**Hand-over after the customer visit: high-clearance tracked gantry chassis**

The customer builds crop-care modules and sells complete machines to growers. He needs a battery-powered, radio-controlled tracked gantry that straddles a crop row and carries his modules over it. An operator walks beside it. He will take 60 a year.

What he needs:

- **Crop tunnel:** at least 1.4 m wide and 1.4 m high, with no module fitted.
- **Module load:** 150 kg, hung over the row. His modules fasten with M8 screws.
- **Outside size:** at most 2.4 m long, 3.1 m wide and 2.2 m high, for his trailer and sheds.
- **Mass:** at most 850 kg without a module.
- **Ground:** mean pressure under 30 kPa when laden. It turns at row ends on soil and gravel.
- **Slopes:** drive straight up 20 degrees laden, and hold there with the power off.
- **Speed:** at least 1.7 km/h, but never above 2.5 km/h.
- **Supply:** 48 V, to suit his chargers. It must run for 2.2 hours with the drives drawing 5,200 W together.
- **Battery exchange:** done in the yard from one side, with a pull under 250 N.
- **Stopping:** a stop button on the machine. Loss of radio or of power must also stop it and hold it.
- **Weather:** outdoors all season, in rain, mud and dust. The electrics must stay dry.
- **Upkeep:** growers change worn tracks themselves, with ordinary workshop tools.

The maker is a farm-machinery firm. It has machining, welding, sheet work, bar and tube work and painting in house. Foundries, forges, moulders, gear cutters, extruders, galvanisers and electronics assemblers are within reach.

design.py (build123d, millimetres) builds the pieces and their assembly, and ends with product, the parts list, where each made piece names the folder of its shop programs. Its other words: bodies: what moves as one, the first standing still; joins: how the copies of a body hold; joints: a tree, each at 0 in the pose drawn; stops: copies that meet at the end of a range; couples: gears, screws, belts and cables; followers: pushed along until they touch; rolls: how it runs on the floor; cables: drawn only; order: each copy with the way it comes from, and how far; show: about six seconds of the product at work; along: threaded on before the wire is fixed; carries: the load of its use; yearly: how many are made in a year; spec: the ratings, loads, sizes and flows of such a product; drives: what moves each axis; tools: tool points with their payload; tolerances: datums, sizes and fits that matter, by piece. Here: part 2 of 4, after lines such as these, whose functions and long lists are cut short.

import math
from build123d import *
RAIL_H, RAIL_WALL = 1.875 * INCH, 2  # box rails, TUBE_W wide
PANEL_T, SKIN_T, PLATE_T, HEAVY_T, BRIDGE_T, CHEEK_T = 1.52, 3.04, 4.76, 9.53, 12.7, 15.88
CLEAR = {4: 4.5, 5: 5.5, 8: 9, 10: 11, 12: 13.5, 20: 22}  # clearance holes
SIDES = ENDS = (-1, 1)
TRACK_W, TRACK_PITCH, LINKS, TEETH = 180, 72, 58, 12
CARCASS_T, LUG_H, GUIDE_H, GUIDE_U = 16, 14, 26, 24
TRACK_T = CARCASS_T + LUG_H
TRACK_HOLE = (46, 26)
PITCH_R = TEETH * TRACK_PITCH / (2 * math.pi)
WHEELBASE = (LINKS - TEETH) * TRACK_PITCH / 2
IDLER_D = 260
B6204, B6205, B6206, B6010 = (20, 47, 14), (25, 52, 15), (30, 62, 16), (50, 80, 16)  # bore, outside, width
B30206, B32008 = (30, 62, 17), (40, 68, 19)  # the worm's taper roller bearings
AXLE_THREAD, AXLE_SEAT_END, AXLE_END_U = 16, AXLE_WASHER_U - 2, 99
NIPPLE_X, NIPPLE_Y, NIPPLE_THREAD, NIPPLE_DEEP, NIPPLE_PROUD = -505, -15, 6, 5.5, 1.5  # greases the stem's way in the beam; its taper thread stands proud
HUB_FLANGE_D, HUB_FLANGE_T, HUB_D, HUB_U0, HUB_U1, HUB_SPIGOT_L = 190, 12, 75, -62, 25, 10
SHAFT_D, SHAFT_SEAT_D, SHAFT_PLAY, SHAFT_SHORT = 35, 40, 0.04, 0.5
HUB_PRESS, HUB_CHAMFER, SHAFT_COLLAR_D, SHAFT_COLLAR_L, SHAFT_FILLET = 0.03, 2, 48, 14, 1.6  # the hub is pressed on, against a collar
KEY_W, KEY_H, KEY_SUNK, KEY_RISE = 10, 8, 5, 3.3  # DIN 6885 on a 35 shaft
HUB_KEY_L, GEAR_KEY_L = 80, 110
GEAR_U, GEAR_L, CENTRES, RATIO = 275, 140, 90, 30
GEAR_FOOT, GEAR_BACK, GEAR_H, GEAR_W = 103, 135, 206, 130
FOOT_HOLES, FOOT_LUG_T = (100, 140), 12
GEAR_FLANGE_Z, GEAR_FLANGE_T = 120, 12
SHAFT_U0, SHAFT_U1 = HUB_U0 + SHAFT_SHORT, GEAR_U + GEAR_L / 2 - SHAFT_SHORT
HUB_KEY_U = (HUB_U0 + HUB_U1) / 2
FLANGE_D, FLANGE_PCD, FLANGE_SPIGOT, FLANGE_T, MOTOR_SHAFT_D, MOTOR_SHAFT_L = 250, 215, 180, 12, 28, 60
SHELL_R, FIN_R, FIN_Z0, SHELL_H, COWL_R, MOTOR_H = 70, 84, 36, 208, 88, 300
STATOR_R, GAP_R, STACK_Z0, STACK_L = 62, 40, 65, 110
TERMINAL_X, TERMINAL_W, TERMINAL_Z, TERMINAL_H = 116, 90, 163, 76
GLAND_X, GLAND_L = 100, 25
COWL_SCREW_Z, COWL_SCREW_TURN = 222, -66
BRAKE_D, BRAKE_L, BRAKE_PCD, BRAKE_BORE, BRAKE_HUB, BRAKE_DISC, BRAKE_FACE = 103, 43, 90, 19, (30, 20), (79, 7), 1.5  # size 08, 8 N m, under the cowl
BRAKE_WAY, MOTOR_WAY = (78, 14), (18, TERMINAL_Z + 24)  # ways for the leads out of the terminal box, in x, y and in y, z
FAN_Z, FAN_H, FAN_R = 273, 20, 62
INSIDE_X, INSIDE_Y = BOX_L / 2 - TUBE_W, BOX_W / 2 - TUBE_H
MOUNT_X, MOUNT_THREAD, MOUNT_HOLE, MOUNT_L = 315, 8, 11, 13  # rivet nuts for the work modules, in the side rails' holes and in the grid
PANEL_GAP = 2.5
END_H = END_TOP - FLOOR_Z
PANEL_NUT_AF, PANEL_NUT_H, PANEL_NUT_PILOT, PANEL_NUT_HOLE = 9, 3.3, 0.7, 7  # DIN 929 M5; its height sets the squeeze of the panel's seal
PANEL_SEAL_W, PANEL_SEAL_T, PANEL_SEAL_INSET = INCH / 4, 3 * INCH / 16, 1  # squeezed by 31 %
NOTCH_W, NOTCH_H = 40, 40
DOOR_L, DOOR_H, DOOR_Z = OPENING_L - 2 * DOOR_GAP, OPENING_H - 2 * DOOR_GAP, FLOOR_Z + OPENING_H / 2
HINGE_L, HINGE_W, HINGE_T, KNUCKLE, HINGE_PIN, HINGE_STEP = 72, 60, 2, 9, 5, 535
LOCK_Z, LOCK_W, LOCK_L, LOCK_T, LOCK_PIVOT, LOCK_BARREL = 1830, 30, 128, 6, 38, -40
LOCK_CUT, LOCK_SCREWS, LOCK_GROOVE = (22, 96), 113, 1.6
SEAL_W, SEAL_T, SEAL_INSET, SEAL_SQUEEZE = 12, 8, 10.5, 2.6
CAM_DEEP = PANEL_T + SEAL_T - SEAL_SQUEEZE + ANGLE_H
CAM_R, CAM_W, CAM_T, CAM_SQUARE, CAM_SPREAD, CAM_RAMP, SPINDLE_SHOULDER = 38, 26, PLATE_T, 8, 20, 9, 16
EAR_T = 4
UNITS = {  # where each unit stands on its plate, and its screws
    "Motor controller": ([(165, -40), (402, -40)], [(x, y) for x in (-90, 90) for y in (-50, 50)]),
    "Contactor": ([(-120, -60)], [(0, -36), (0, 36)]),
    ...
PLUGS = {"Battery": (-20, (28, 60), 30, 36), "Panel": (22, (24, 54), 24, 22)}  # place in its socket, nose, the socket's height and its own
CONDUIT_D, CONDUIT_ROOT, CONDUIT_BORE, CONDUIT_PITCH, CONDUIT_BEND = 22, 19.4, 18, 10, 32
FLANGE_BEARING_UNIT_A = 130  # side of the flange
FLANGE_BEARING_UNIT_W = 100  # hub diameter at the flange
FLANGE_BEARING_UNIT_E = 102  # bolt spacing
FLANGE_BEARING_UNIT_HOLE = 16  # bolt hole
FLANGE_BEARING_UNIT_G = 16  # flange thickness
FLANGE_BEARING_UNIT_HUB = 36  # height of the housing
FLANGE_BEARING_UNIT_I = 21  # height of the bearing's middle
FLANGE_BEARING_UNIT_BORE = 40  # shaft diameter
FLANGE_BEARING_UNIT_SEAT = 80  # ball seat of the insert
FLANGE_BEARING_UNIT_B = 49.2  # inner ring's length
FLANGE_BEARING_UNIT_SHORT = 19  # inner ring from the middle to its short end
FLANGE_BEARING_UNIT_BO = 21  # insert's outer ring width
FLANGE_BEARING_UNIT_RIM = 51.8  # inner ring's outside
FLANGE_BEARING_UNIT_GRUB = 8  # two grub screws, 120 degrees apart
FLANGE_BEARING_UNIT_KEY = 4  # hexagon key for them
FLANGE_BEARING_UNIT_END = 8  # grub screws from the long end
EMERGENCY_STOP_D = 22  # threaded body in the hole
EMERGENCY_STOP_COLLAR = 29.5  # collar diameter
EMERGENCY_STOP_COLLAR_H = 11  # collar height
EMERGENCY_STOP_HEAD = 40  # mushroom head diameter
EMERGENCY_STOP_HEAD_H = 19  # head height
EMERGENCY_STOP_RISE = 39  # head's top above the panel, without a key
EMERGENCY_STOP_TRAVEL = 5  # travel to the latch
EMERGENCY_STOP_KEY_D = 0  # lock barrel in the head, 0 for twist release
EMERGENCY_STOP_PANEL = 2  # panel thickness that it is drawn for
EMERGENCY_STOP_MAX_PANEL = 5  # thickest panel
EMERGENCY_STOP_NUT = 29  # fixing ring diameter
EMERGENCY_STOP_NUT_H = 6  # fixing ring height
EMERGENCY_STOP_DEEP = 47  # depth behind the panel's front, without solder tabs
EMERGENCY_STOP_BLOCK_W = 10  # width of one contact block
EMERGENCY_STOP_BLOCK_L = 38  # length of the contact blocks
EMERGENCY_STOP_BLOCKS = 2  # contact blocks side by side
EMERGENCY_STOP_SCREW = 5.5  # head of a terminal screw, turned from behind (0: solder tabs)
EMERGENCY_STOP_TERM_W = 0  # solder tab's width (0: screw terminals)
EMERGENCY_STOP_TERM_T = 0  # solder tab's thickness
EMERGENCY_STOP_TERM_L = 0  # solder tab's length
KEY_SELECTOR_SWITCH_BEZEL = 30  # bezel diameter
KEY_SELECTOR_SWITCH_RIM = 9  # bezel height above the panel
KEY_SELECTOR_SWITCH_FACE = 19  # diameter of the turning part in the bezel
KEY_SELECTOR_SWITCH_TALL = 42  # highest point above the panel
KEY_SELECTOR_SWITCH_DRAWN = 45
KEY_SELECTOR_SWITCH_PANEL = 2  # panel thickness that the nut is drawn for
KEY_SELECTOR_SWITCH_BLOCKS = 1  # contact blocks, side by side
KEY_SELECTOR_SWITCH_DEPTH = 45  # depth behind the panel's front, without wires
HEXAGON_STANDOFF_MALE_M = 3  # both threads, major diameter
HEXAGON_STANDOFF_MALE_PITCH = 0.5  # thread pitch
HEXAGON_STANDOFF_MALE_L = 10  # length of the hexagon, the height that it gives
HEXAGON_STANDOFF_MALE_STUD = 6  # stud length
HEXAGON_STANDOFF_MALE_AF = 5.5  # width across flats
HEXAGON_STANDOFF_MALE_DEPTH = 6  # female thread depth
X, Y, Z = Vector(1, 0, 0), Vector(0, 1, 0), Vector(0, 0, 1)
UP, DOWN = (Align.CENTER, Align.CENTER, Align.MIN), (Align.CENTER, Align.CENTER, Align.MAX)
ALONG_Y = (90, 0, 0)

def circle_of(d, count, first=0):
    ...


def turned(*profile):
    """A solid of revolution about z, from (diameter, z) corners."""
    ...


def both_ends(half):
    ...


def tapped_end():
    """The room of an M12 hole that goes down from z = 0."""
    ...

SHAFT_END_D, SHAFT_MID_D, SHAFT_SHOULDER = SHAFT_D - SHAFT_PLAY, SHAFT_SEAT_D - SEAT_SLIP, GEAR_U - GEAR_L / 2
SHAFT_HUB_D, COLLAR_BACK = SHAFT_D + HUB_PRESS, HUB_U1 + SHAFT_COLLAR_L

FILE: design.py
SHAFT_INBOARD = [(SHAFT_HUB_D - 2, SHAFT_U0), (SHAFT_HUB_D, SHAFT_U0 + 1), (SHAFT_HUB_D, HUB_U1), (SHAFT_COLLAR_D - 1, HUB_U1), (SHAFT_COLLAR_D, HUB_U1 + 0.5)]
SHAFT_OUTBOARD = [(SHAFT_END_D - 2, SHAFT_U1), (SHAFT_END_D, SHAFT_U1 - 1), (SHAFT_END_D, SHAFT_SHOULDER), (SHAFT_MID_D - 1, SHAFT_SHOULDER), (SHAFT_MID_D, SHAFT_SHOULDER - 0.5),
                  (SHAFT_MID_D, COLLAR_BACK + 7), (SHAFT_COLLAR_D, COLLAR_BACK)]
SHAFT_KEYS = [(HUB_KEY_U, HUB_KEY_L), (GEAR_U, GEAR_KEY_L)]
KEY_FLOOR = SHAFT_D / 2 - KEY_SUNK


def make_drive_shaft():
    """Plugs into the gearbox's 35 H8 hollow output."""
    with BuildPart() as shaft:
        add(turned((0, SHAFT_U0), *SHAFT_INBOARD, *reversed(SHAFT_OUTBOARD), (0, SHAFT_U1)))
        fillet(shaft.edges().filter_by(GeomType.CIRCLE).filter_by_position(Axis.Z, HUB_U1, HUB_U1).sort_by(SortBy.RADIUS)[0], SHAFT_FILLET)
        with Locations(Pos(0, 0, SHAFT_U1), Pos(0, 0, SHAFT_U0) * Rot(180, 0, 0)):
            add(tapped_end(), mode=Mode.SUBTRACT)
        with BuildSketch(Plane.YZ.offset(KEY_FLOOR)):
            for u, length in SHAFT_KEYS:
                with Locations((0, u)):
                    SlotOverall(length, KEY_W, rotation=90)
        extrude(amount=KEY_H, mode=Mode.SUBTRACT)
    return shaft.part


# ---------------------------------------------------------------- rubber track, about the sprocket's axis

def on_track(s):
    """The place s along the pitch line from the sprocket's rearmost point: x along the track, z outward."""
    quarter = math.pi * PITCH_R / 2
    s = (s + quarter) % (LINKS * TRACK_PITCH)
    if s < 2 * quarter:
        centre, angle = 0, math.degrees(s / PITCH_R) - 90
    elif s < 2 * quarter + WHEELBASE:
        centre, angle = 2 * quarter - s, 90
    elif s < 4 * quarter + WHEELBASE:
        centre, angle = -WHEELBASE, math.degrees((s - WHEELBASE) / PITCH_R) - 90
    else:
        centre, angle = s - 4 * quarter - 2 * WHEELBASE, 270
    return Pos(centre, 0, 0) * Rot(0, 90 - angle, 0) * Pos(0, 0, PITCH_R)


def frustum(base, top, z0, z1, y0, y1):
    with BuildPart() as block:
        for size, y, z in ((base, y0, z0), (top, y1, z1)):
            with BuildSketch(Plane.XY.offset(z)):
                with Locations((0, y)):
                    Rectangle(*size)
        loft(ruled=True)
    return block.part


def make_rubber_track():
    inner = IDLER_D / 2 - PITCH_R
    cores = [(k + 0.5) * TRACK_PITCH for k in range(LINKS)]
    lugs = {s: frustum((42, 76), (22, 56), inner + CARCASS_T - 3, inner + TRACK_T, s * (TRACK_W / 2 - 38), s * 45) for s in SIDES}
    guides = [frustum((24, 22), (12, 12), inner + 2, inner - GUIDE_H, s * GUIDE_U, s * GUIDE_U) for s in SIDES]
    blocks = [on_track(c + 9 * s) * lugs[s] for c in cores for s in SIDES] + [on_track(c) * guide for c in cores for guide in guides]
    with BuildPart() as track:
        with BuildSketch(Plane.XZ):
            with Locations((-WHEELBASE / 2, 0)):
                SlotCenterToCenter(WHEELBASE, IDLER_D + 2 * CARCASS_T)
                SlotCenterToCenter(WHEELBASE, IDLER_D, mode=Mode.SUBTRACT)
        extrude(amount=TRACK_W / 2, both=True)
        with Locations(*[on_track(k * TRACK_PITCH) for k in range(LINKS)]):
            Box(*TRACK_HOLE, 2 * CARCASS_T, mode=Mode.SUBTRACT)
        add(blocks)
    return track.part


# ---------------------------------------------------------------- standard parts

FLANGE_HEADS = {8: (13, 8.1, 18, 1.2), 10: (15, 9.2, 22.3, 1.5), 12: (16, 11.5, 26.6, 1.8)}  # DIN 6921: flats, height, flange, its edge
FLANGE_NUTS = {10: (15, 10, 21.8, 1.5), 12: (18, 12, 26, 1.8)}  # DIN 6923


def hexagon(flats, height):
    with BuildPart() as head:
        with BuildSketch():
            RegularPolygon(flats / 2, 6, major_radius=False)
        extrude(amount=height)
        Cone(0.475 * flats + 1.732 * height, 0.475 * flats, height, align=UP, mode=Mode.INTERSECT)
    return head.part


def flanged_hexagon(flats, height, flange, edge):
    with BuildPart() as head:
        add(hexagon(flats, height))
        add(turned((0, 0), (flange, 0), (flange, edge), (flats - 1, edge + 0.22 * (flange - flats)), (0, edge)))
    return head.part


def screw(head, d, length, key=0, key_z=0):
    with BuildPart() as bolt:
        add(head)
        add(turned((0, 0), (d, 0), (d, 0.6 - length), (d - 1.2, -length), (0, -length)))
        if key:
            with BuildSketch(Plane.XY.offset(key_z)):
                RegularPolygon(key / 2, 6, major_radius=False)
            extrude(amount=d, mode=Mode.SUBTRACT)
    return bolt.part


def nut(body, d):
    with BuildPart() as tapped:
        add(body)
        Hole(d / 2)
    return tapped.part


def make_flange_bolt(d, length):
    return screw(flanged_hexagon(*FLANGE_HEADS[d]), d, length)


def make_flange_nut(d):
    return nut(flanged_hexagon(*FLANGE_NUTS[d]), d)


def make_panel_weld_nut():
    with BuildPart() as body:
        add(hexagon(PANEL_NUT_AF, PANEL_NUT_H))
        Cylinder(PANEL_NUT_HOLE / 2 - 0.1, PANEL_NUT_PILOT, align=DOWN)
    return nut(body.part, 5)


def make_washer(bore, outside, thickness):
    return turned((bore, 0), (outside, 0), (outside, thickness), (bore, thickness))


def make_rivet_nut():
    """As set, with its fold behind the rail's wall."""
    fold = RAIL_WALL + 1.8
    return turned((9, 0.6), (12, 0.6), (12, 0), (MOUNT_HOLE, 0), (MOUNT_HOLE, -RAIL_WALL), (14.5, -RAIL_WALL), (14.5, -fold), (MOUNT_HOLE - 0.1, -fold), (MOUNT_HOLE - 0.1, -MOUNT_L),
                  (MOUNT_THREAD, -MOUNT_L), (MOUNT_THREAD, MOUNT_THREAD - MOUNT_L), (9, MOUNT_THREAD - MOUNT_L))


def make_grease_nipple():
    with BuildPart() as nipple:
        add(screw(hexagon(9, 8), NIPPLE_THREAD, NIPPLE_DEEP))
        with Locations(Pos(0, 0, 4.5) * Rot(0, 45, 0)):
            add(turned((0, 0), (6, 0), (6, 5), (4.9, 6.4), (4.9, 7.8), (6.5, 8.8), (6.5, 9.9), (3.2, 12.5), (0, 12.5)))
    return nipple.part


def make_axle_nut():
    with BuildPart() as body:
        add(hexagon(24, 14.8))
        add(turned((0, 14.8), (22.6, 14.8), (22.6, 17.9), (19.2, 19.6), (0, 19.6)))
    return nut(body.part, AXLE_THREAD)


def make_button_screw(length):
    return screw(turned((0, 0), (9.5, 0), (9.5, 0.4), (8.6, 1.1), (6.6, 2.1), (3.8, 2.75), (0, 2.75)), 5, length, 3, 1)


def make_socket_screw(d, length):
    return screw(turned((0, 0), (1.6 * d, 0), (1.6 * d, 0.9 * d), (1.42 * d, d), (0, d)), d, length, 0.8 * d, 0.45 * d)


def make_pan_screw(d, length):
    across, high = {3: (5.6, 2.4), 4: (8, 3.1), 5: (9.5, 3.7)}[d]
    with BuildPart() as head:
        add(turned((0, 0), (across, 0), (across, 0.45 * high), (0.6 * across, high), (0, high)))
        with Locations(Pos(0, 0, high), Pos(0, 0, high) * Rot(0, 0, 90)):
            Box(0.5 * across, 0.12 * across, high, mode=Mode.SUBTRACT)
    return screw(head.part, d, length)


def make_key(width, height, length):
    with BuildPart() as key:
        with BuildSketch():
            SlotOverall(length, width)
        extrude(amount=height)
    return key.part


def ring_split(d, outside):
    return d + 0.32 * (outside - d)


def make_inner_ring(d, outside, width):
    return turned((d, 0), (ring_split(d, outside), 0), (ring_split(d, outside), width), (d, width))


def make_outer_ring(d, outside, width):
    """With the balls and the seals, which lie a little deep."""
    bore, lip = ring_split(d, outside) + 0.1, outside - 0.2 * (outside - d)
    return turned((bore, 0.3), (lip, 0.3), (lip, 0), (outside, 0), (outside, width), (lip, width), (lip, width - 0.3), (bore, width - 0.3))


def make_taper_cone(d, outside, width):
    """With its rollers; the wide end lies on z = 0."""
    return turned((d, 0), (outside - 5, 0), (outside - 14, width), (d, width))


def make_taper_cup(d, outside, width):
    return turned((outside - 4.95, 0), (outside, 0), (outside, width), (outside - 13.95, width))


def make_lip_seal(d, outside, width):
    """Drawn free: the lip closes on the shaft, and the rubber case is tight in its bore."""
    lip, case = d - 1, outside + 0.4
    return turned((d + 1, 0), (d + 4, 0), (d + 6, width - 2), (outside - 4, width - 2), (outside - 4, 0), (case, 0), (case, width), (d + 2, width), (lip, 1.5))


def make_circlip(groove_d, thickness):
    outer = groove_d / 2
    with BuildPart() as clip:
        with BuildSketch():
            Circle(outer)
            with Locations((0, -0.9)):
                Circle(outer - 3.8, mode=Mode.SUBTRACT)
            with Locations((-6.3, 3.9 - outer), (6.3, 3.9 - outer)):
                Circle(2.9)
                Circle(1.25, mode=Mode.SUBTRACT)
            Rectangle(6, 2 * outer, align=(Align.CENTER, Align.MAX), mode=Mode.SUBTRACT)
        extrude(amount=thickness)
    return clip.part


def make_flange_bearing_unit_housing():
    with BuildPart() as housing:
        with BuildSketch():
            RectangleRounded(FLANGE_BEARING_UNIT_A, FLANGE_BEARING_UNIT_A, (FLANGE_BEARING_UNIT_A - FLANGE_BEARING_UNIT_E) / 2)
        extrude(amount=FLANGE_BEARING_UNIT_G)
        fillet(housing.edges().group_by(Axis.Z)[-1], 1.5)
        with Locations((0, 0, FLANGE_BEARING_UNIT_G)):
            Cone(FLANGE_BEARING_UNIT_W / 2 - 0.5, 0.46 * FLANGE_BEARING_UNIT_W, FLANGE_BEARING_UNIT_HUB - FLANGE_BEARING_UNIT_G, align=(Align.CENTER, Align.CENTER, Align.MIN))
        with Locations(Pos(0, 0, (FLANGE_BEARING_UNIT_G + FLANGE_BEARING_UNIT_HUB) / 2 + 1) * Rot(0, 0, -90) * Rot(0, 90, 0)):  # the grease nipple
            Cylinder(3.5, FLANGE_BEARING_UNIT_W / 2 + 4, align=(Align.CENTER, Align.CENTER, Align.MIN))
            Cylinder(2.2, FLANGE_BEARING_UNIT_W / 2 + 8, align=(Align.CENTER, Align.CENTER, Align.MIN))
        with Locations((0, 0, FLANGE_BEARING_UNIT_I)):
            Sphere(FLANGE_BEARING_UNIT_SEAT / 2 + 0.05, mode=Mode.SUBTRACT)  # the insert swivels in this seat
        with Locations((0, 0, FLANGE_BEARING_UNIT_I / 2)):
            Box(FLANGE_BEARING_UNIT_SEAT + 0.1, FLANGE_BEARING_UNIT_BO + 0.6, FLANGE_BEARING_UNIT_I, mode=Mode.SUBTRACT)  # the insert goes in here, turned on edge
        Cylinder(0.42 * FLANGE_BEARING_UNIT_A, 0.7 * FLANGE_BEARING_UNIT_G, mode=Mode.SUBTRACT)  # the back is hollow
        with GridLocations(FLANGE_BEARING_UNIT_E, FLANGE_BEARING_UNIT_E, 2, 2):
            Cylinder(FLANGE_BEARING_UNIT_HOLE / 2, 3 * FLANGE_BEARING_UNIT_G, mode=Mode.SUBTRACT)
    return housing.part


def make_flange_bearing_unit_outer_ring():
    with BuildPart() as ring:
        Sphere(FLANGE_BEARING_UNIT_SEAT / 2)
        Cylinder(FLANGE_BEARING_UNIT_SEAT, FLANGE_BEARING_UNIT_BO, mode=Mode.INTERSECT)
        Cylinder(FLANGE_BEARING_UNIT_RIM / 2 + 0.05, FLANGE_BEARING_UNIT_BO, mode=Mode.SUBTRACT)
        with Locations((0, 0, -FLANGE_BEARING_UNIT_BO / 2), (0, 0, FLANGE_BEARING_UNIT_BO / 2)):
            Cylinder(0.2 * FLANGE_BEARING_UNIT_RIM + 0.3 * FLANGE_BEARING_UNIT_SEAT, 2.4, mode=Mode.SUBTRACT)  # the seals lie a little deep
    return Pos(0, 0, FLANGE_BEARING_UNIT_I) * ring.part


def make_flange_bearing_unit_inner_ring():
    with BuildPart() as ring:
        Cylinder(FLANGE_BEARING_UNIT_RIM / 2, FLANGE_BEARING_UNIT_B, align=(Align.CENTER, Align.CENTER, Align.MIN))
        chamfer(ring.edges().filter_by(GeomType.CIRCLE), 0.6)
        Cylinder(FLANGE_BEARING_UNIT_BORE / 2, 3 * FLANGE_BEARING_UNIT_B, mode=Mode.SUBTRACT)
        for turn in (-100, 20):
            side = Pos(0, 0, FLANGE_BEARING_UNIT_B - FLANGE_BEARING_UNIT_END) * Rot(0, 0, turn) * Pos(FLANGE_BEARING_UNIT_RIM / 2, 0, 0) * Rot(0, 90, 0)
            with Locations(side):
                Cylinder(FLANGE_BEARING_UNIT_GRUB / 2, 1.6, mode=Mode.SUBTRACT)  # a grub screw, just under the surface
            with BuildSketch(Plane(side)):
                RegularPolygon(FLANGE_BEARING_UNIT_KEY / math.sqrt(3), 6)
            extrude(amount=-3, mode=Mode.SUBTRACT)
    return Pos(0, 0, FLANGE_BEARING_UNIT_I - FLANGE_BEARING_UNIT_SHORT) * ring.part


def make_hexagon_standoff_male_standoff():
    up, down = (Align.CENTER, Align.CENTER, Align.MIN), (Align.CENTER, Align.CENTER, Align.MAX)
    with BuildPart() as standoff:
        Cylinder(0.59 * HEXAGON_STANDOFF_MALE_AF, HEXAGON_STANDOFF_MALE_L, align=up)
        chamfer(standoff.edges().filter_by(GeomType.CIRCLE), 0.08 * HEXAGON_STANDOFF_MALE_AF)  # turned ends, which cut the hexagon's corners
        with BuildSketch():
            RegularPolygon(HEXAGON_STANDOFF_MALE_AF / 2, 6, major_radius=False, rotation=30)
        extrude(amount=HEXAGON_STANDOFF_MALE_L, mode=Mode.INTERSECT)
        with Locations((0, 0, HEXAGON_STANDOFF_MALE_L)):
            Cylinder(HEXAGON_STANDOFF_MALE_M / 2, HEXAGON_STANDOFF_MALE_DEPTH, align=down, mode=Mode.SUBTRACT)  # female thread, at its major diameter
        Cylinder(HEXAGON_STANDOFF_MALE_M / 2 - 0.65 * HEXAGON_STANDOFF_MALE_PITCH, 1.5 * HEXAGON_STANDOFF_MALE_PITCH, align=down)  # undercut
        with Locations((0, 0, -1.5 * HEXAGON_STANDOFF_MALE_PITCH)):
            Cylinder(HEXAGON_STANDOFF_MALE_M / 2, HEXAGON_STANDOFF_MALE_STUD - 1.5 * HEXAGON_STANDOFF_MALE_PITCH, align=down)  # stud
        chamfer(standoff.edges().group_by(Axis.Z)[0], 0.6 * HEXAGON_STANDOFF_MALE_PITCH)
    return standoff.part


# ---------------------------------------------------------------- worm gearbox, about its output axis (y); the worm stands at x = CENTRES

WEB_Y, BARREL_R, BARREL_Y, COVER_Y, CAVITY_R, WORM_R = 36, 82, 50, 58, 77, 20
WORM_LOW, WORM_HIGH, OUTPUT_BEARING_Y = -64, 62, 30  # bearing shoulders
LOWER_CLIP, UPPER_CLIP = (65, 2), (71, 2.5)  # DIN 472, groove and thickness; they take the worm's 7 kN of thrust into the housing
WORM_CUPS = [(Pos(0, 0, WORM_LOW - B30206[2]) * Rot(180, 0, 0), LOWER_CLIP), (Pos(0, 0, WORM_HIGH + B32008[2]), UPPER_CLIP)]
INPUT_SEAL_Z, FOOT_PAD = 98, 62
FLANGE_BOLTS = circle_of(FLANGE_PCD, 4, 45)


def make_gearbox_housing():
    length, middle, under = GEAR_FOOT + GEAR_BACK, (GEAR_BACK - GEAR_FOOT) / 2, GEAR_FLANGE_Z - GEAR_FLANGE_T
    with BuildPart() as housing:
        with Locations((middle, 0, 0)):
            Box(length, GEAR_W, GEAR_H)
        for s in SIDES:  # the sides are hollowed between the foot rails
            with BuildSketch(Plane.XZ.offset(s * WEB_Y)):
                with Locations((middle + (FOOT_LUG_T - 8) / 2, 0)):
                    RectangleRounded(length - FOOT_LUG_T - 8, GEAR_H - 11, 3)
            extrude(amount=s * GEAR_W, mode=Mode.SUBTRACT)
        with BuildPart(mode=Mode.SUBTRACT):  # grooves between the cooling fins
            with Locations(*[(middle, y, 0) for y in (-24, -8, 8, 24)]):
                Box(length, 12, GEAR_H)
            with Locations((middle, 0, 0)):
                Box(length - 20, GEAR_W, GEAR_H - 20, mode=Mode.SUBTRACT)
        with Locations((-GEAR_FOOT, 0, 0), (GEAR_BACK, 0, 0)):  # the rails are relieved between the machined pads
            Box(4, GEAR_W, GEAR_H - 2 * FOOT_PAD, mode=Mode.SUBTRACT)
        with Locations(*[(x, 0, 0) for x in range(58, 120, 12)]):
            Box(4, 2 * WEB_Y + 24, GEAR_H - 11)
        Cylinder(BARREL_R + 0.5, GEAR_W, rotation=ALONG_Y, mode=Mode.SUBTRACT)
        Cylinder(BARREL_R + 0.5, 2 * BARREL_Y, rotation=ALONG_Y)
        with Locations((CENTRES, 0, 0)):
            add(turned((0, 2 - GEAR_H / 2), (80, 2 - GEAR_H / 2), (80, GEAR_H / 2), (104, GEAR_H / 2), (150, under), (FLANGE_D, under), (FLANGE_D, GEAR_FLANGE_Z), (0, GEAR_FLANGE_Z)))
            add(turned((0, -GEAR_H / 2), (B30206[1], -GEAR_H / 2), (B30206[1], WORM_LOW), (58, WORM_LOW), (58, 50), (64, 54), (64, WORM_HIGH), (B32008[1], WORM_HIGH), (B32008[1], GEAR_FLANGE_Z - 5),
                       (FLANGE_SPIGOT, GEAR_FLANGE_Z - 5), (FLANGE_SPIGOT, GEAR_FLANGE_Z), (0, GEAR_FLANGE_Z)), mode=Mode.SUBTRACT)
            for back, (groove, thickness) in WORM_CUPS:
                with Locations(back):
                    Cylinder(groove / 2, thickness, align=UP, mode=Mode.SUBTRACT)
        with Locations((-50, 0, GEAR_H / 2 - 10)):
            add(hexagon(17, 16))  # vent plug
        Cylinder(CAVITY_R, GEAR_W, rotation=ALONG_Y, mode=Mode.SUBTRACT)
        with Locations(*[(CENTRES + x, y, GEAR_FLANGE_Z) for x, y in FLANGE_BOLTS]):
            Hole(12 / 2, GEAR_FLANGE_T)
        for x in (-GEAR_FOOT, GEAR_BACK):
            with Locations(Plane.YZ.offset(x)):
                with GridLocations(*FOOT_HOLES, 2, 2):
                    Cylinder(13 / 2, 2 * FOOT_LUG_T, mode=Mode.SUBTRACT)
        with Locations((middle, 0, -GEAR_H / 2)):  # spare mounting holes in the bottom ledge
            with GridLocations(length - 50, FOOT_HOLES[0] + 10, 2, 2):
                Cylinder(13 / 2, 11, mode=Mode.SUBTRACT)
    return housing.part


def make_gearbox_cover():
    seat = OUTPUT_BEARING_Y + B6010[2]
    with BuildPart() as cover:
        add(turned((B6010[1], OUTPUT_BEARING_Y), (92, OUTPUT_BEARING_Y), (96, 44), (2 * CAVITY_R, 44), (2 * CAVITY_R, BARREL_Y), (2 * BARREL_R, BARREL_Y), (2 * BARREL_R - 4, COVER_Y),
                   (72, COVER_Y), (72, seat), (B6010[1], seat)))
    return cover.part


def make_gearbox_side_flange():
    """Scalloped mounting face, with eight M10 on 130, that carries the lip seal."""
    with BuildPart() as flange:
        with BuildSketch(Plane.XY.offset(COVER_Y)) as face:
            Circle(77)
            with PolarLocations(92, 8, 22.5):
                Circle(27, mode=Mode.SUBTRACT)
            fillet(face.vertices(), 6)
            with PolarLocations(65, 8):
                Circle(8.5 / 2, mode=Mode.SUBTRACT)
            for turn in (-13, 13):
                with PolarLocations(59, 8, turn):
                    RegularPolygon(5.5, 3, mode=Mode.SUBTRACT)
            Circle(72 / 2, mode=Mode.SUBTRACT)
        extrude(amount=9)
        add(turned((84, COVER_Y + 4), (94, COVER_Y + 4), (94, GEAR_L), (84, GEAR_L)), mode=Mode.SUBTRACT)
    return flange.part


def make_gearbox_output_hub():
    with BuildPart() as hub:
        add(turned(*both_ends([(B6010[0], GEAR_L / 2), (B6010[0], OUTPUT_BEARING_Y), (58, OUTPUT_BEARING_Y), (64, 14), (110, 14)])))
        Hole(SHAFT_D / 2)
        Box(SHAFT_D / 2 + KEY_RISE, KEY_W, GEAR_L, align=(Align.MIN, Align.CENTER, Align.CENTER), mode=Mode.SUBTRACT)
    return hub.part


def make_gearbox_worm_wheel():
    """Bronze rim of 30 teeth, drawn to its pitch throat"""
    with BuildPart() as rim:
        add(turned((110, -16), (148, -16), (148, 16), (110, 16)))
        Torus(CENTRES, WORM_R + 0.3, mode=Mode.SUBTRACT)
    return rim.part


def make_gearbox_worm():
    """Single start, drawn to its pitch cylinder; the hollow end takes the motor shaft"""
    low, high, floor = WORM_LOW - B30206[2], GEAR_FLANGE_Z - 8, GEAR_FLANGE_Z - MOTOR_SHAFT_L - 2
    with BuildPart() as worm:
        add(turned((0, low), (B30206[0], low), (B30206[0], WORM_LOW), (36, WORM_LOW), (36, -36), (2 * WORM_R, -34), (2 * WORM_R, 34), (36, 36), (36, 46), (46, 52), (46, WORM_HIGH),
                   (B32008[0], WORM_HIGH), (B32008[0], high), (MOTOR_SHAFT_D + 0.03, high), (MOTOR_SHAFT_D + 0.03, floor), (0, floor)))
        with Locations((0, 0, floor)):
            Box(MOTOR_SHAFT_D / 2 + KEY_RISE, 8, MOTOR_SHAFT_L, align=(Align.MIN, Align.CENTER, Align.MIN), mode=Mode.SUBTRACT)
    return worm.part


def make_gearbox_end_cap():
    low, high = 2 - GEAR_H / 2, WORM_LOW - B30206[2] - 8
    return turned((0, low), (B30206[1], low), (B30206[1], high), (56, high), (56, low + 4), (0, low + 4))


# ---------------------------------------------------------------- motor, standing on its flange at z = 0

MOTOR_BEARING_Z, SHIELD_T = 8, 20
BRAKE_Z = SHELL_H + SHIELD_T
FLANGE_NOTCH, FLANGE_DRAIN = -91, -100
COWL_SCREWS = [Rot(0, 0, COWL_SCREW_TURN + 120 * k) * Pos(COWL_R, 0, COWL_SCREW_Z) * Rot(0, 90, 0) for k in range(3)]


def make_motor_housing():
    with BuildPart() as housing:
        add(turned((0, -4), (FLANGE_SPIGOT - 0.04, -4), (FLANGE_SPIGOT - 0.04, 0), (FLANGE_D, 0), (FLANGE_D, FLANGE_T + 4), (FLANGE_D - 6, FLANGE_T + 4), (FLANGE_D - 7, FLANGE_T - 3),
                   (2 * SHELL_R + 8, FLANGE_T - 3), (2 * SHELL_R + 8, FIN_Z0 - 4), (2 * SHELL_R, FIN_Z0), (2 * SHELL_R, SHELL_H), (0, SHELL_H)))
        with BuildSketch():  # bolt bosses and ribs on the flange
            with Locations(*FLANGE_BOLTS):
                Circle(14)
            with PolarLocations(96, 4):
                Rectangle(50, 5)
        extrude(amount=FLANGE_T)
        with BuildSketch(Plane.XY.offset(FIN_Z0)):
            with GridLocations(9.5, 1, 9, 1):
                Rectangle(3.2, 2 * FIN_R)
            with GridLocations(1, 9.5, 1, 9):
                Rectangle(2 * FIN_R, 3.2)
            Circle(FIN_R, mode=Mode.INTERSECT)
            with GridLocations(108, 108, 2, 2):
                Rectangle(14, 14)
        extrude(amount=SHELL_H - FIN_Z0)
        for z in (96, 174):  # pads for bolt-on feet
            with Locations((0, 0, z)):
                with GridLocations(108, 114, 2, 2):
                    Box(26, 26, 22)
                with GridLocations(112, 140, 2, 2):
                    Cylinder(4, 20, rotation=ALONG_Y, mode=Mode.SUBTRACT)
        with Locations((SHELL_R - 20, 0, TERMINAL_Z)):
            Box(TERMINAL_X - SHELL_R + 20, TERMINAL_W, TERMINAL_H, align=(Align.MIN, Align.CENTER, Align.CENTER))
        with Locations((FIN_R, 0, TERMINAL_Z)):
            Box(TERMINAL_X - FIN_R, TERMINAL_W - 6, TERMINAL_H - 6, align=(Align.MIN, Align.CENTER, Align.CENTER), mode=Mode.SUBTRACT)
            Box(TERMINAL_X - FIN_R - 6, 20, 50, align=(Align.MIN, Align.MAX, Align.CENTER))  # terminal block
        with Locations((0, *MOTOR_WAY)):
            Cylinder(8, FIN_R + 1, rotation=(0, 90, 0), align=UP, mode=Mode.SUBTRACT)  # way for the winding and Hall leads
        with Locations((*BRAKE_WAY, MOTOR_WAY[1])):
            Cylinder(4, SHELL_H, align=UP, mode=Mode.SUBTRACT)
        with Locations(Rot(0, 0, FLANGE_NOTCH) * Pos(FLANGE_D / 2, 0, 0)):  # notch for levering the motor off
            Box(12, 14, 4, align=UP, mode=Mode.SUBTRACT)
        with Locations(Rot(0, 0, FLANGE_DRAIN) * Pos(FLANGE_D / 2, 0, FLANGE_T - 2) * Rot(0, 90, 0)):  # drain of the flange's dish
            Cylinder(3, 12, mode=Mode.SUBTRACT)
        with Locations((GLAND_X, TERMINAL_W / 2, TERMINAL_Z)):
            Cylinder(25 / 2, 8, rotation=ALONG_Y, mode=Mode.SUBTRACT)
        with Locations(*FLANGE_BOLTS):
            Cylinder(14.5 / 2, 2 * FLANGE_T, mode=Mode.SUBTRACT)
        add(turned((0, -4), (40, -4), (40, MOTOR_BEARING_Z), (B6206[1], MOTOR_BEARING_Z), (B6206[1], 26), (2 * STATOR_R, 26), (2 * STATOR_R, SHELL_H), (0, SHELL_H)), mode=Mode.SUBTRACT)
    return housing.part


def make_motor_end_shield():
    seat = SHELL_H + B6205[2]
    with BuildPart() as shield:
        with BuildSketch(Plane.XY.offset(SHELL_H + 6)):
            with PolarLocations(COWL_R - 12, 3, COWL_SCREW_TURN):
                Rectangle(24, 16)
            Circle(COWL_R - 1.2, mode=Mode.INTERSECT)
        extrude(amount=16)
        add(turned((B6205[1], SHELL_H), (2 * SHELL_R, SHELL_H), (2 * SHELL_R, SHELL_H + SHIELD_T), (28, SHELL_H + SHIELD_T), (28, seat + 1), (46, seat + 1), (46, seat), (B6205[1], seat)))
        with Locations(*COWL_SCREWS):
            Hole(5 / 2, 12)
    return shield.part


def stator_slots():
    with BuildSketch() as slots:
        with PolarLocations(GAP_R + 9, 12):
            SlotOverall(14, 11)
    return slots.sketch


def make_motor_stator():
    with BuildPart() as stator:
        with BuildSketch(Plane.XY.offset(STACK_Z0)):
            Circle(STATOR_R)
            Circle(GAP_R, mode=Mode.SUBTRACT)
            add(stator_slots(), mode=Mode.SUBTRACT)
        extrude(amount=STACK_L)
    return stator.part


def make_motor_winding():
    with BuildPart() as winding:
        with BuildSketch(Plane.XY.offset(STACK_Z0)):
            add(stator_slots())
        extrude(amount=STACK_L)
        for z, way in ((STACK_Z0, -1), (STACK_Z0 + STACK_L, 1)):
            add(turned((83, z), (116, z), (116, z + 16 * way), (108, z + 22 * way), (90, z + 22 * way), (83, z + 16 * way)))
    return winding.part


def make_motor_rotor():
    top, step = STACK_Z0 + STACK_L, MOTOR_BEARING_Z + B6206[2]
    with BuildPart() as rotor:
        add(turned((0, -MOTOR_SHAFT_L), (MOTOR_SHAFT_D - 2, -MOTOR_SHAFT_L), (MOTOR_SHAFT_D, 1 - MOTOR_SHAFT_L), (MOTOR_SHAFT_D, 0), (B6206[0], 0), (B6206[0], step), (36, step), (36, STACK_Z0),
                   (2 * GAP_R - 1.4, STACK_Z0), (2 * GAP_R - 1.4, top), (32, top), (32, SHELL_H), (B6205[0], SHELL_H), (B6205[0], BRAKE_Z + BRAKE_FACE),
                   (BRAKE_BORE, BRAKE_Z + BRAKE_FACE), (BRAKE_BORE, FAN_Z + FAN_H), (0, FAN_Z + FAN_H)))
        with Locations((0, 0, STACK_Z0)):
            with PolarLocations(GAP_R, 8):
                Box(8, 3, STACK_L, align=UP, mode=Mode.SUBTRACT)  # gaps between the eight magnets
        with BuildSketch(Plane.YZ.offset(MOTOR_SHAFT_D / 2 - 4)):
            with Locations((0, -34)):
                SlotOverall(40, 8, rotation=90)
        extrude(amount=7)  # key
    return rotor.part


def make_motor_hall_board():
    with BuildPart() as board:
        add(turned((60, SHELL_H - 1.6), (116, SHELL_H - 1.6), (116, SHELL_H), (60, SHELL_H)))
        with Locations((0, 0, SHELL_H - 1.6)):
            with PolarLocations(GAP_R - 3, 3, 0, 90):
                Box(2, 4, 28, align=DOWN)
    return board.part


def make_motor_brake():
    """Friction face, three guide sleeves, armature and coil; its springs clamp the disc whenever the coil has no current"""
    armature = BRAKE_FACE + BRAKE_DISC[1] + 0.1
    with BuildPart() as brake:
        add(make_washer(BRAKE_HUB[0] + 2, BRAKE_D, BRAKE_FACE))
        with PolarLocations(BRAKE_PCD / 2, 3, 90):
            Cylinder(4.5, armature + 1, align=UP)
        with Locations((0, 0, armature)):
            add(make_washer(BRAKE_HUB[0] + 2, BRAKE_D, BRAKE_L - armature))
        chamfer(brake.edges().group_by(Axis.Z)[-1], 1)
    return brake.part


def make_motor_brake_disc():
    """With its hub, which is keyed on the rotor's shaft"""
    (hub, long), (disc, thick) = BRAKE_HUB, BRAKE_DISC
    return turned((BRAKE_BORE, 0), (hub, 0), (hub, 0.05), (disc, 0.05), (disc, thick + 0.05), (hub, thick + 0.05), (hub, long), (BRAKE_BORE, long))


def make_motor_fan():
    with BuildPart() as fan:
        add(turned((BRAKE_BORE, FAN_Z), (2 * FAN_R, FAN_Z), (2 * FAN_R, FAN_Z + 2.5), (32, FAN_Z + 2.5), (32, FAN_Z + FAN_H), (BRAKE_BORE, FAN_Z + FAN_H)))
        with Locations((0, 0, FAN_Z)):
            with PolarLocations(38, 7):
                Box(46, 2.5, FAN_H, align=UP)
    return fan.part


def make_motor_cowl():
    outside = [(2 * COWL_R, SHELL_H), (2 * COWL_R, 246), (2 * COWL_R - 6, 251), (2 * COWL_R - 6, 277), (124, MOTOR_H)]
    with BuildPart() as cowl:
        add(turned(*outside, (0, MOTOR_H), (0, MOTOR_H - 1.2), (123, MOTOR_H - 1.2), *[(d - 2.4, z) for d, z in reversed(outside[:-1])]))
        with BuildSketch(Plane.XY.offset(MOTOR_H)):
            with GridLocations(10, 19, 11, 6):
                Rectangle(6, 16.5)
            Circle(57, mode=Mode.INTERSECT)
        extrude(amount=-2, mode=Mode.SUBTRACT)
        with Locations(*COWL_SCREWS):
            Hole(CLEAR[5] / 2, 4)
    return cowl.part


def make_motor_terminal_lid():
    with BuildPart() as lid:
        with BuildSketch(Plane.YZ.offset(TERMINAL_X)):
            with Locations((0, TERMINAL_Z)):
                RectangleRounded(TERMINAL_W + 6, TERMINAL_H + 6, 6)
        extrude(amount=14)
        chamfer(lid.faces().sort_by(Axis.X)[-1].edges(), 3)
        with Locations((TERMINAL_X, 0, TERMINAL_Z)):
            Box(22, TERMINAL_W - 6, TERMINAL_H - 6, mode=Mode.SUBTRACT)
        with Locations(Plane((TERMINAL_X + 14, 0, TERMINAL_Z), x_dir=Y, z_dir=X)):
            with GridLocations(TERMINAL_W - 12, TERMINAL_H - 12, 2, 2):
                Cylinder(3.5, 2, align=UP)  # captive screws
    return lid.part


def make_conduit_gland():
    with BuildPart() as gland:
        add(hexagon(27, 7))
        add(turned((0, -3), (25, -3), (25, 7), (28, 7), (28, GLAND_L - 2), (26, GLAND_L), (0, GLAND_L)))
        add(turned((0, -3), (CONDUIT_BORE, -3), (CONDUIT_BORE, 10), (CONDUIT_D, 10), (CONDUIT_D, GLAND_L), (0, GLAND_L)), mode=Mode.SUBTRACT)
    return gland.part


# ---------------------------------------------------------------- door fittings; z points out of the door

def hinge_leaf(side, knuckles):
    pitch, near = HINGE_L / 5, KNUCKLE / 2 + 0.3
    with BuildPart() as leaf:
        with Locations((0, side * (HINGE_W / 2 + near) / 2, 0)):
            Box(HINGE_L, HINGE_W / 2 - near, HINGE_T, align=UP)
        for k in knuckles:
            with Locations(((k - 2) * pitch, side * near / 2, 0)):
                Box(pitch - 0.2, near, HINGE_T, align=UP)
            with Locations(((k - 2) * pitch, 0, KNUCKLE / 2)):
                Cylinder(KNUCKLE / 2 - 0.05, pitch - 0.2, rotation=(0, 90, 0))
    return leaf.part


def make_hinge_fixed_leaf():
    with BuildPart() as leaf:
        add(hinge_leaf(-1, (0, 2, 4)))
        with Locations((0, 0, KNUCKLE / 2)):
            Cylinder(HINGE_PIN / 2, HINGE_L + 2, rotation=(0, 90, 0))
    return leaf.part


def make_hinge_moving_leaf():
    with BuildPart() as leaf:
        add(hinge_leaf(1, (1, 3)))
        with Locations((0, 0, KNUCKLE / 2)):
            Cylinder(HINGE_PIN / 2 + 0.05, HINGE_L, rotation=(0, 90, 0), mode=Mode.SUBTRACT)
    return leaf.part


def lock_ring(width):
    """Runs round the lock's cut-out and its screws."""
    with BuildSketch() as ring:
        RectangleRounded(LOCK_W - 4 + width, LOCK_L - 4 + width, 2 + width / 2)
        RectangleRounded(LOCK_W - 4 - width, LOCK_L - 4 - width, 2 - width / 2, mode=Mode.SUBTRACT)
    return ring.sketch


def make_lock_gasket():
    with BuildPart() as gasket:
        with BuildSketch(Plane.XY.offset(LOCK_GROOVE)):
            add(lock_ring(1.4))
        extrude(amount=-1.25 * LOCK_GROOVE)
    return gasket.part

def make_lock_body():
    with BuildPart() as body:
        with BuildSketch():
            RectangleRounded(LOCK_W, LOCK_L, 2)
        extrude(amount=LOCK_T)
        with BuildSketch():
            RectangleRounded(LOCK_CUT[0] - 0.6, LOCK_CUT[1] - 0.6, 2)
        extrude(amount=-14)
        with BuildSketch():
            add(lock_ring(2.1))
        extrude(amount=LOCK_GROOVE, mode=Mode.SUBTRACT)
        with Locations((0, LOCK_PIVOT)):
            Hole(12.1 / 2)
        with GridLocations(1, LOCK_SCREWS, 1, 2):
            Cylinder(4 / 2, LOCK_T - 0.6, align=UP, mode=Mode.SUBTRACT)
    return body.part


def make_lock_lever():
    """Lever and spindle, about the spindle's axis."""
    with BuildPart() as lever:
        with BuildSketch(Plane.XY.offset(LOCK_T + 0.1)):
            with Locations((0, -19)):
                RectangleRounded(20, 80, 3)
        extrude(amount=7)
        add(turned((0, LOCK_T + 1), (12, LOCK_T + 1), (12, -14.1), (SPINDLE_SHOULDER, -14.1), (SPINDLE_SHOULDER, -CAM_DEEP), (0, -CAM_DEEP)))
        with Locations((0, 0, -CAM_DEEP)):
            Box(CAM_SQUARE, CAM_SQUARE, CAM_T - 0.3, align=DOWN)
        with Locations((0, 0, -CAM_DEEP - CAM_T)):
            Cylinder(5 / 2, 12, align=UP, mode=Mode.SUBTRACT)
    return lever.part


def make_lock_barrel():
    """With its key in."""
    with BuildPart() as barrel:
        with BuildSketch(Plane.XY.offset(LOCK_T)):
            with Locations((0, LOCK_BARREL)):
                RectangleRounded(20, 34, 5)
        extrude(amount=4)
        with Locations((0, LOCK_BARREL, LOCK_T + 4)):
            Cylinder(7, 2, align=UP)
            Box(2, 7, 8, align=UP)
        with BuildSketch(Plane.YZ):
            with Locations((LOCK_BARREL, LOCK_T + 20)):
                RectangleRounded(22, 18, 7)
                Circle(2.5, mode=Mode.SUBTRACT)
        extrude(amount=1, both=True)
    return barrel.part


def make_door_seal():
    """Stuck on the door's inner face, clear of the gaps at its corners"""
    with BuildPart() as seal:
        with BuildSketch():
            Rectangle(DOOR_L - 2 * SEAL_INSET, DOOR_H - 2 * SEAL_INSET)
            offset(amount=-SEAL_W, kind=Kind.INTERSECTION, mode=Mode.SUBTRACT)
        extrude(amount=SEAL_T)
    return seal.part


def panel_seal(notched):
    """Stuck on a panel's back, along its edge; at the rear it runs inside the notches for the conduits"""
    edge = PANEL_GAP + PANEL_SEAL_INSET
    with BuildPart() as seal:
        with BuildSketch():
            with Locations((0, END_H / 2)):
                Rectangle(2 * (INSIDE_Y - edge), END_H - 2 * edge)
            if notched:
                with GridLocations(2 * (INSIDE_Y - edge), 1, 2, 1):
                    Rectangle(2 * NOTCH_W, 2 * (NOTCH_H + edge), mode=Mode.SUBTRACT)
            offset(amount=-PANEL_SEAL_W, kind=Kind.INTERSECTION, mode=Mode.SUBTRACT)
        extrude(amount=-PANEL_SEAL_T)
    return seal.part


def make_front_seal():
    return panel_seal(False)


def make_rear_seal():
    return panel_seal(True)


# ---------------------------------------------------------------- panel switches; the panel's front is z = 0

def make_panel_nut(d):
    with BuildPart() as ring:
        with BuildSketch(Plane.XY.offset(-PANEL_T)):
            Circle(d / 2 + 3.5)
            with PolarLocations(d / 2 + 3.7, 12):
                Circle(1.2, mode=Mode.SUBTRACT)
            Circle(d / 2, mode=Mode.SUBTRACT)
        extrude(amount=-5)
    return ring.part


def make_emergency_stop_body():
    with BuildPart() as body:
        Cylinder(EMERGENCY_STOP_COLLAR / 2, EMERGENCY_STOP_COLLAR_H, align=(Align.CENTER, Align.CENTER, Align.MIN))
        fillet(body.edges().group_by(Axis.Z)[-1], 1.2)
        Cylinder(EMERGENCY_STOP_D / 2, EMERGENCY_STOP_MAX_PANEL + EMERGENCY_STOP_NUT_H + 2, rotation=(180, 0, 0), align=(Align.CENTER, Align.CENTER, Align.MIN))
        with Locations((0, 0, EMERGENCY_STOP_COLLAR_H)):
            Cylinder(0.41 * EMERGENCY_STOP_D + 0.15, 2 * EMERGENCY_STOP_TRAVEL + 2, mode=Mode.SUBTRACT)  # the head's stem slides here
    return body.part


def make_emergency_stop_head():
    with BuildPart() as head:
        with Locations((0, 0, EMERGENCY_STOP_RISE - EMERGENCY_STOP_HEAD_H / 2)):
            Cylinder(EMERGENCY_STOP_HEAD / 2, EMERGENCY_STOP_HEAD_H)
        fillet(head.edges().group_by(Axis.Z)[-1], 0.5 * EMERGENCY_STOP_HEAD_H)
        fillet(head.edges().group_by(Axis.Z)[0], 1.5)
        with Locations((0, 0, EMERGENCY_STOP_COLLAR_H - 0.8)):
            Cylinder(0.41 * EMERGENCY_STOP_D, EMERGENCY_STOP_RISE - EMERGENCY_STOP_COLLAR_H - 2, align=(Align.CENTER, Align.CENTER, Align.MIN))
        if EMERGENCY_STOP_KEY_D:
            with Locations((0, 0, EMERGENCY_STOP_RISE - 1)):
                Cylinder(EMERGENCY_STOP_KEY_D / 2, 5, align=(Align.CENTER, Align.CENTER, Align.MIN))
            with Locations((0, 0, EMERGENCY_STOP_RISE + 4)):
                Box(2, 0.55 * EMERGENCY_STOP_KEY_D, 6, mode=Mode.SUBTRACT)  # keyway
        else:
            with BuildSketch(Plane.XY.offset(EMERGENCY_STOP_RISE)):  # arrows that show the way to turn
                for a in (0, 120, 240):
                    SlotArc(CenterArc((0, 0), 0.19 * EMERGENCY_STOP_HEAD, a, 60), 0.035 * EMERGENCY_STOP_HEAD)
                    with Locations(Location((0.19 * EMERGENCY_STOP_HEAD * math.cos(math.radians(a)), 0.19 * EMERGENCY_STOP_HEAD * math.sin(math.radians(a)), 0), (0, 0, a + 30))):
                        RegularPolygon(0.07 * EMERGENCY_STOP_HEAD, 3)
            extrude(amount=-0.7, mode=Mode.SUBTRACT)
    return head.part


def make_emergency_stop_nut():
    with BuildPart() as nut:
        with Locations((0, 0, -EMERGENCY_STOP_PANEL - EMERGENCY_STOP_NUT_H / 2)):
            Cylinder(EMERGENCY_STOP_NUT / 2, EMERGENCY_STOP_NUT_H)
            with PolarLocations(EMERGENCY_STOP_NUT / 2, 12):
                Cylinder(0.05 * EMERGENCY_STOP_NUT, EMERGENCY_STOP_NUT_H, mode=Mode.SUBTRACT)
            Cylinder(EMERGENCY_STOP_D / 2, EMERGENCY_STOP_NUT_H, mode=Mode.SUBTRACT)
    return nut.part


def make_emergency_stop_contacts():
    top = -EMERGENCY_STOP_MAX_PANEL - EMERGENCY_STOP_NUT_H - 2
    with BuildPart() as contacts:
        with Locations((0, 0, top - 3)):
            Box(EMERGENCY_STOP_COLLAR, EMERGENCY_STOP_COLLAR, 6)  # coupling on the body's end
        fillet(contacts.edges().filter_by(Axis.Z), 2)
        with Locations((0, 0, (top - 6 - EMERGENCY_STOP_DEEP) / 2)):
            with GridLocations(EMERGENCY_STOP_BLOCK_W, 0, EMERGENCY_STOP_BLOCKS, 1):
                Box(EMERGENCY_STOP_BLOCK_W - 0.3, EMERGENCY_STOP_BLOCK_L, EMERGENCY_STOP_DEEP + top - 6)
        if EMERGENCY_STOP_SCREW:
            with GridLocations(EMERGENCY_STOP_BLOCK_W, EMERGENCY_STOP_BLOCK_L, EMERGENCY_STOP_BLOCKS, 2):
                with Locations((0, 0, 8 - EMERGENCY_STOP_DEEP)):
                    Box(4.5, 12, 4.5, mode=Mode.SUBTRACT)  # the wire goes in at the block's end
            with GridLocations(EMERGENCY_STOP_BLOCK_W, EMERGENCY_STOP_BLOCK_L - 10, EMERGENCY_STOP_BLOCKS, 2):
                with Locations((0, 0, -EMERGENCY_STOP_DEEP)):
                    Cylinder(EMERGENCY_STOP_SCREW / 2 + 0.5, 6, mode=Mode.SUBTRACT)
                with Locations((0, 0, 2.2 - EMERGENCY_STOP_DEEP)):
                    Cylinder(EMERGENCY_STOP_SCREW / 2, 2.4)  # terminal screw, sunk
                with Locations((0, 0, 1 - EMERGENCY_STOP_DEEP)):
                    Box(EMERGENCY_STOP_SCREW, 1, 1.6, mode=Mode.SUBTRACT)
        else:
            with Locations((0, 0, -EMERGENCY_STOP_DEEP - EMERGENCY_STOP_TERM_L / 2)):
                with GridLocations(EMERGENCY_STOP_BLOCK_W, EMERGENCY_STOP_BLOCK_L - 1.6 * EMERGENCY_STOP_TERM_W, EMERGENCY_STOP_BLOCKS, 2):
                    Box(EMERGENCY_STOP_TERM_W, EMERGENCY_STOP_TERM_T, EMERGENCY_STOP_TERM_L)
    return contacts.part


def make_key_selector_switch_head():
    with BuildPart() as head:
        with Locations((0, 0, KEY_SELECTOR_SWITCH_RIM / 2)):
            Cylinder(KEY_SELECTOR_SWITCH_BEZEL / 2, KEY_SELECTOR_SWITCH_RIM)
        chamfer(head.edges().group_by(Axis.Z)[-1], 1.5)
        with Locations((0, 0, -8)):
            Cylinder(11, 16)  # M22 barrel through the panel
        with Locations((0, 11.5, -0.4 * KEY_SELECTOR_SWITCH_PANEL)):
            Box(3, 2.4, 0.8 * KEY_SELECTOR_SWITCH_PANEL)  # lug that sits in the hole's notch
        with Locations((0, 0, KEY_SELECTOR_SWITCH_RIM / 2 + 1)):
            Cylinder(KEY_SELECTOR_SWITCH_FACE / 2 + 0.15, KEY_SELECTOR_SWITCH_RIM - 2, mode=Mode.SUBTRACT)  # pocket for the turning part
        with Locations((0, 0, -9)):
            Cylinder(8, 14, mode=Mode.SUBTRACT)
    return head.part


def make_key_selector_switch_nut():
    with BuildPart() as nut:
        with Locations((0, 0, -KEY_SELECTOR_SWITCH_PANEL - 2.5)):
            Cylinder(14.3, 5)
            Cylinder(11, 5, mode=Mode.SUBTRACT)
            with PolarLocations(14.6, 12):
                Cylinder(1.2, 5, mode=Mode.SUBTRACT)  # grips for the ring spanner
    return nut.part


def make_key_selector_switch_lock():
    with BuildPart() as lock:
        with Locations((0, 0, KEY_SELECTOR_SWITCH_RIM / 2 + 1.75)):
            Cylinder(KEY_SELECTOR_SWITCH_FACE / 2, KEY_SELECTOR_SWITCH_RIM - 0.5)
        chamfer(lock.edges().group_by(Axis.Z)[-1], 0.6)
        with Locations((0, 0, (KEY_SELECTOR_SWITCH_RIM + KEY_SELECTOR_SWITCH_TALL) / 2 - 6)):
            Box(2, 8, KEY_SELECTOR_SWITCH_TALL - KEY_SELECTOR_SWITCH_RIM - 12)  # the key's blade
        with BuildSketch(Plane.YZ):
            with Locations((0, KEY_SELECTOR_SWITCH_TALL - 10)):
                RectangleRounded(24, 20, 7)
            with Locations((0, KEY_SELECTOR_SWITCH_TALL - 5)):
                Circle(2.5, mode=Mode.SUBTRACT)  # for a key ring
        extrude(amount=1, both=True)
    return lock.part.rotate(Axis.Z, KEY_SELECTOR_SWITCH_DRAWN)


def make_key_selector_switch_contacts():
    deep = KEY_SELECTOR_SWITCH_DEPTH - 20
    with BuildPart() as block:
        with Locations((0, 0, -16)):
            Box(30, 34, 8)  # carrier, clamped on the barrel
        with Locations((0, 0, -14)):
            Cylinder(11.05, 4, mode=Mode.SUBTRACT)
        with Locations((0, 0, -20 - deep / 2)):
            with GridLocations(20, 1, KEY_SELECTOR_SWITCH_BLOCKS, 1):
                Box(9.8, 40, deep)
        with Locations((0, 0, -KEY_SELECTOR_SWITCH_DEPTH)):
            with GridLocations(20, 30, KEY_SELECTOR_SWITCH_BLOCKS, 2):
                Cylinder(3.3, 8, mode=Mode.SUBTRACT)
        with Locations((0, 0, -KEY_SELECTOR_SWITCH_DEPTH + 3)):
            with GridLocations(20, 30, KEY_SELECTOR_SWITCH_BLOCKS, 2):
                Cylinder(2.9, 2)  # terminal screws
                with Locations((0, 0, -1)):
                    Box(5, 0.8, 1.2, mode=Mode.SUBTRACT)
        with Locations((0, 0, -KEY_SELECTOR_SWITCH_DEPTH + 8)):
            with GridLocations(20, 40, KEY_SELECTOR_SWITCH_BLOCKS, 2):
                Box(5, 8, 4, mode=Mode.SUBTRACT)  # wire entries
    return block.part


def make_charging_socket():
    """With its dust cap on."""
    return turned((0, -24), (16, -24), (16, -14), (20, -14), (20, 0), (27, 0), (27, 3), (24, 3), (24, 15), (22, 16), (0, 16))


def make_antenna():
    return turned((0, -14), (6, -14), (6, 0), (12, 0), (12, 10), (10, 12), (8, 48), (6, 50), (0, 50))


# ---------------------------------------------------------------- battery and switchgear, standing on z = 0

PANEL_WIRES = ("key back", "coil back", "coil feed", "charge plus", "key feed", "key on", "charge minus")
# Terminals and plugs: x, y, top, diameter
TERMINALS = {
    "Motor controller": {"plus": (-62, 0, 70, 16), "minus": (-36, 0, 70, 16), "U": (10, 0, 70, 16), "V": (36, 0, 70, 16), "W": (62, 0, 70, 16),
                         "hall": (62, 36, 64, 14), "brake": (36, 36, 64, 10), "signal": (-50, 36, 64, 14), "key": (-50, -36, 64, 10)},
    "Contactor": {"in": (-14, 0, 84, 18), "out": (14, 0, 84, 18), "coil plus": (0, -19, 72, 6), "coil minus": (0, 19, 72, 6)},
    "Fuse holder": {"in": (0, 30, 44, 18), "out": (0, -30, 44, 18), "control": (12, -10, 36, 6), "charge": (12, 10, 36, 8)},
    "Negative busbar": {name: (0, y, 36, 14) for name, y in (("left", -36), ("right", -18), ("battery", 0), ("charge", 18), ("converter", 36))},
    "Converter": {"plus": (-16, -20, 38, 6), "minus": (-4, -20, 38, 6), "out": (16, -20, 38, 10)},
    "Receiver": {"channels": (14, 28, 36, 12), "antenna": (-14, -30, 36, 6), "coil in": (-20, 16, 36, 6), "coil out": (-20, -14, 36, 6), "key in": (20, 6, 36, 6), "key out": (20, -24, 36, 6)},
    "Battery socket": {"plus": (24, -22, 44, 18), "minus": (24, 22, 44, 18)},
    "Panel socket": {name: (-26, 9 * k - 27, 30, 7) for k, name in enumerate(PANEL_WIRES)},
}


def unit_base(name, length, width):
    """The foot of a unit, with its screw holes."""
    with BuildPart() as base:
        with BuildSketch():
            RectangleRounded(length, width, 5)
            with Locations(*UNITS[name][1]):
                Circle(CLEAR[5] / 2, mode=Mode.SUBTRACT)
        extrude(amount=EAR_T)
    return base.part


def with_terminals(name, case):
    with BuildPart() as unit:
        add(case)
        for x, y, top, d in TERMINALS[name].values():
            with Locations((x, y, 0)):
                Cylinder(d / 2, top, align=UP)
    return unit.part


def make_motor_controller():
    with BuildPart() as case:
        add(unit_base("Motor controller", 200, 130))
        Box(160, 106, 56, align=UP)
        with GridLocations(11, 1, 15, 1):
            Box(3, 130, 50, align=UP)
    return with_terminals("Motor controller", case.part)


def make_contactor():
    with BuildPart() as case:
        add(unit_base("Contactor", 40, 86))
        Cylinder(27, 66, align=UP)
    return with_terminals("Contactor", case.part)


def make_fuse_holder():
    with BuildPart() as case:
        add(unit_base("Fuse holder", 36, 116))
        Box(36, 84, 28, align=UP)
        with Locations((-4, 0, 28)):
            Box(20, 36, 9, align=UP)  # the 150 A link
    return with_terminals("Fuse holder", case.part)


def make_negative_busbar():
    with BuildPart() as case:
        add(unit_base("Negative busbar", 30, 126))
        Box(30, 94, 20, align=UP)
    return with_terminals("Negative busbar", case.part)


def make_converter():
    with BuildPart() as case:
        add(unit_base("Converter", 84, 60))
        Box(54, 60, 24, align=UP)
        with GridLocations(8, 1, 7, 1):
            Box(2.5, 60, 32, align=UP)
    return with_terminals("Converter", case.part)


def make_receiver():
    with BuildPart() as case:
        add(unit_base("Receiver", 56, 110))
        Box(56, 80, 28, align=UP)
    return with_terminals("Receiver", case.part)


def plug_nose(name, play):
    """The cut corner lets the plug in one way only."""
    with BuildSketch() as nose:
        Rectangle(*[size + play for size in PLUGS[name][1]])
        chamfer(nose.vertices().group_by(Axis.X)[-1].sort_by(Axis.Y)[-1], 6)
    return nose.sketch


def socket(name, base, case):
    x, _, high, _ = PLUGS[name]
    with BuildPart() as body:
        add(unit_base(f"{name} socket", *base))
        Box(*case, high, align=UP)
        with BuildSketch(Plane.XY.offset(high)):
            with Locations((x, 0)):
                add(plug_nose(name, 0.1))
        extrude(amount=8 - high, mode=Mode.SUBTRACT)
    return with_terminals(f"{name} socket", body.part)


def make_battery_socket():
    return socket("Battery", (90, 116), (84, 80))


def make_panel_socket():
    return socket("Panel", (120, 70), (84, 66))


def make_plug(name):
    """Stands on its socket's top, with a bow to pull it by."""
    _, (length, width), deep, high = PLUGS[name]
    with BuildPart() as body:
        with BuildSketch():
            add(plug_nose(name, 0))
        extrude(amount=9 - deep)
        Box(length + 8, width + 10, high, align=UP)
        with BuildSketch(Plane.YZ):
            with Locations((0, high + 8)):
                RectangleRounded(width + 10, 50, 10)
                RectangleRounded(width - 6, 34, 4, mode=Mode.SUBTRACT)
            with Locations((0, high)):
                Rectangle(2 * width, 2 * high, align=(Align.CENTER, Align.MAX), mode=Mode.SUBTRACT)
        extrude(amount=5, both=True)
    return body.part


BATTERY_POLE_X, BATTERY_POLE_L = 215, 22
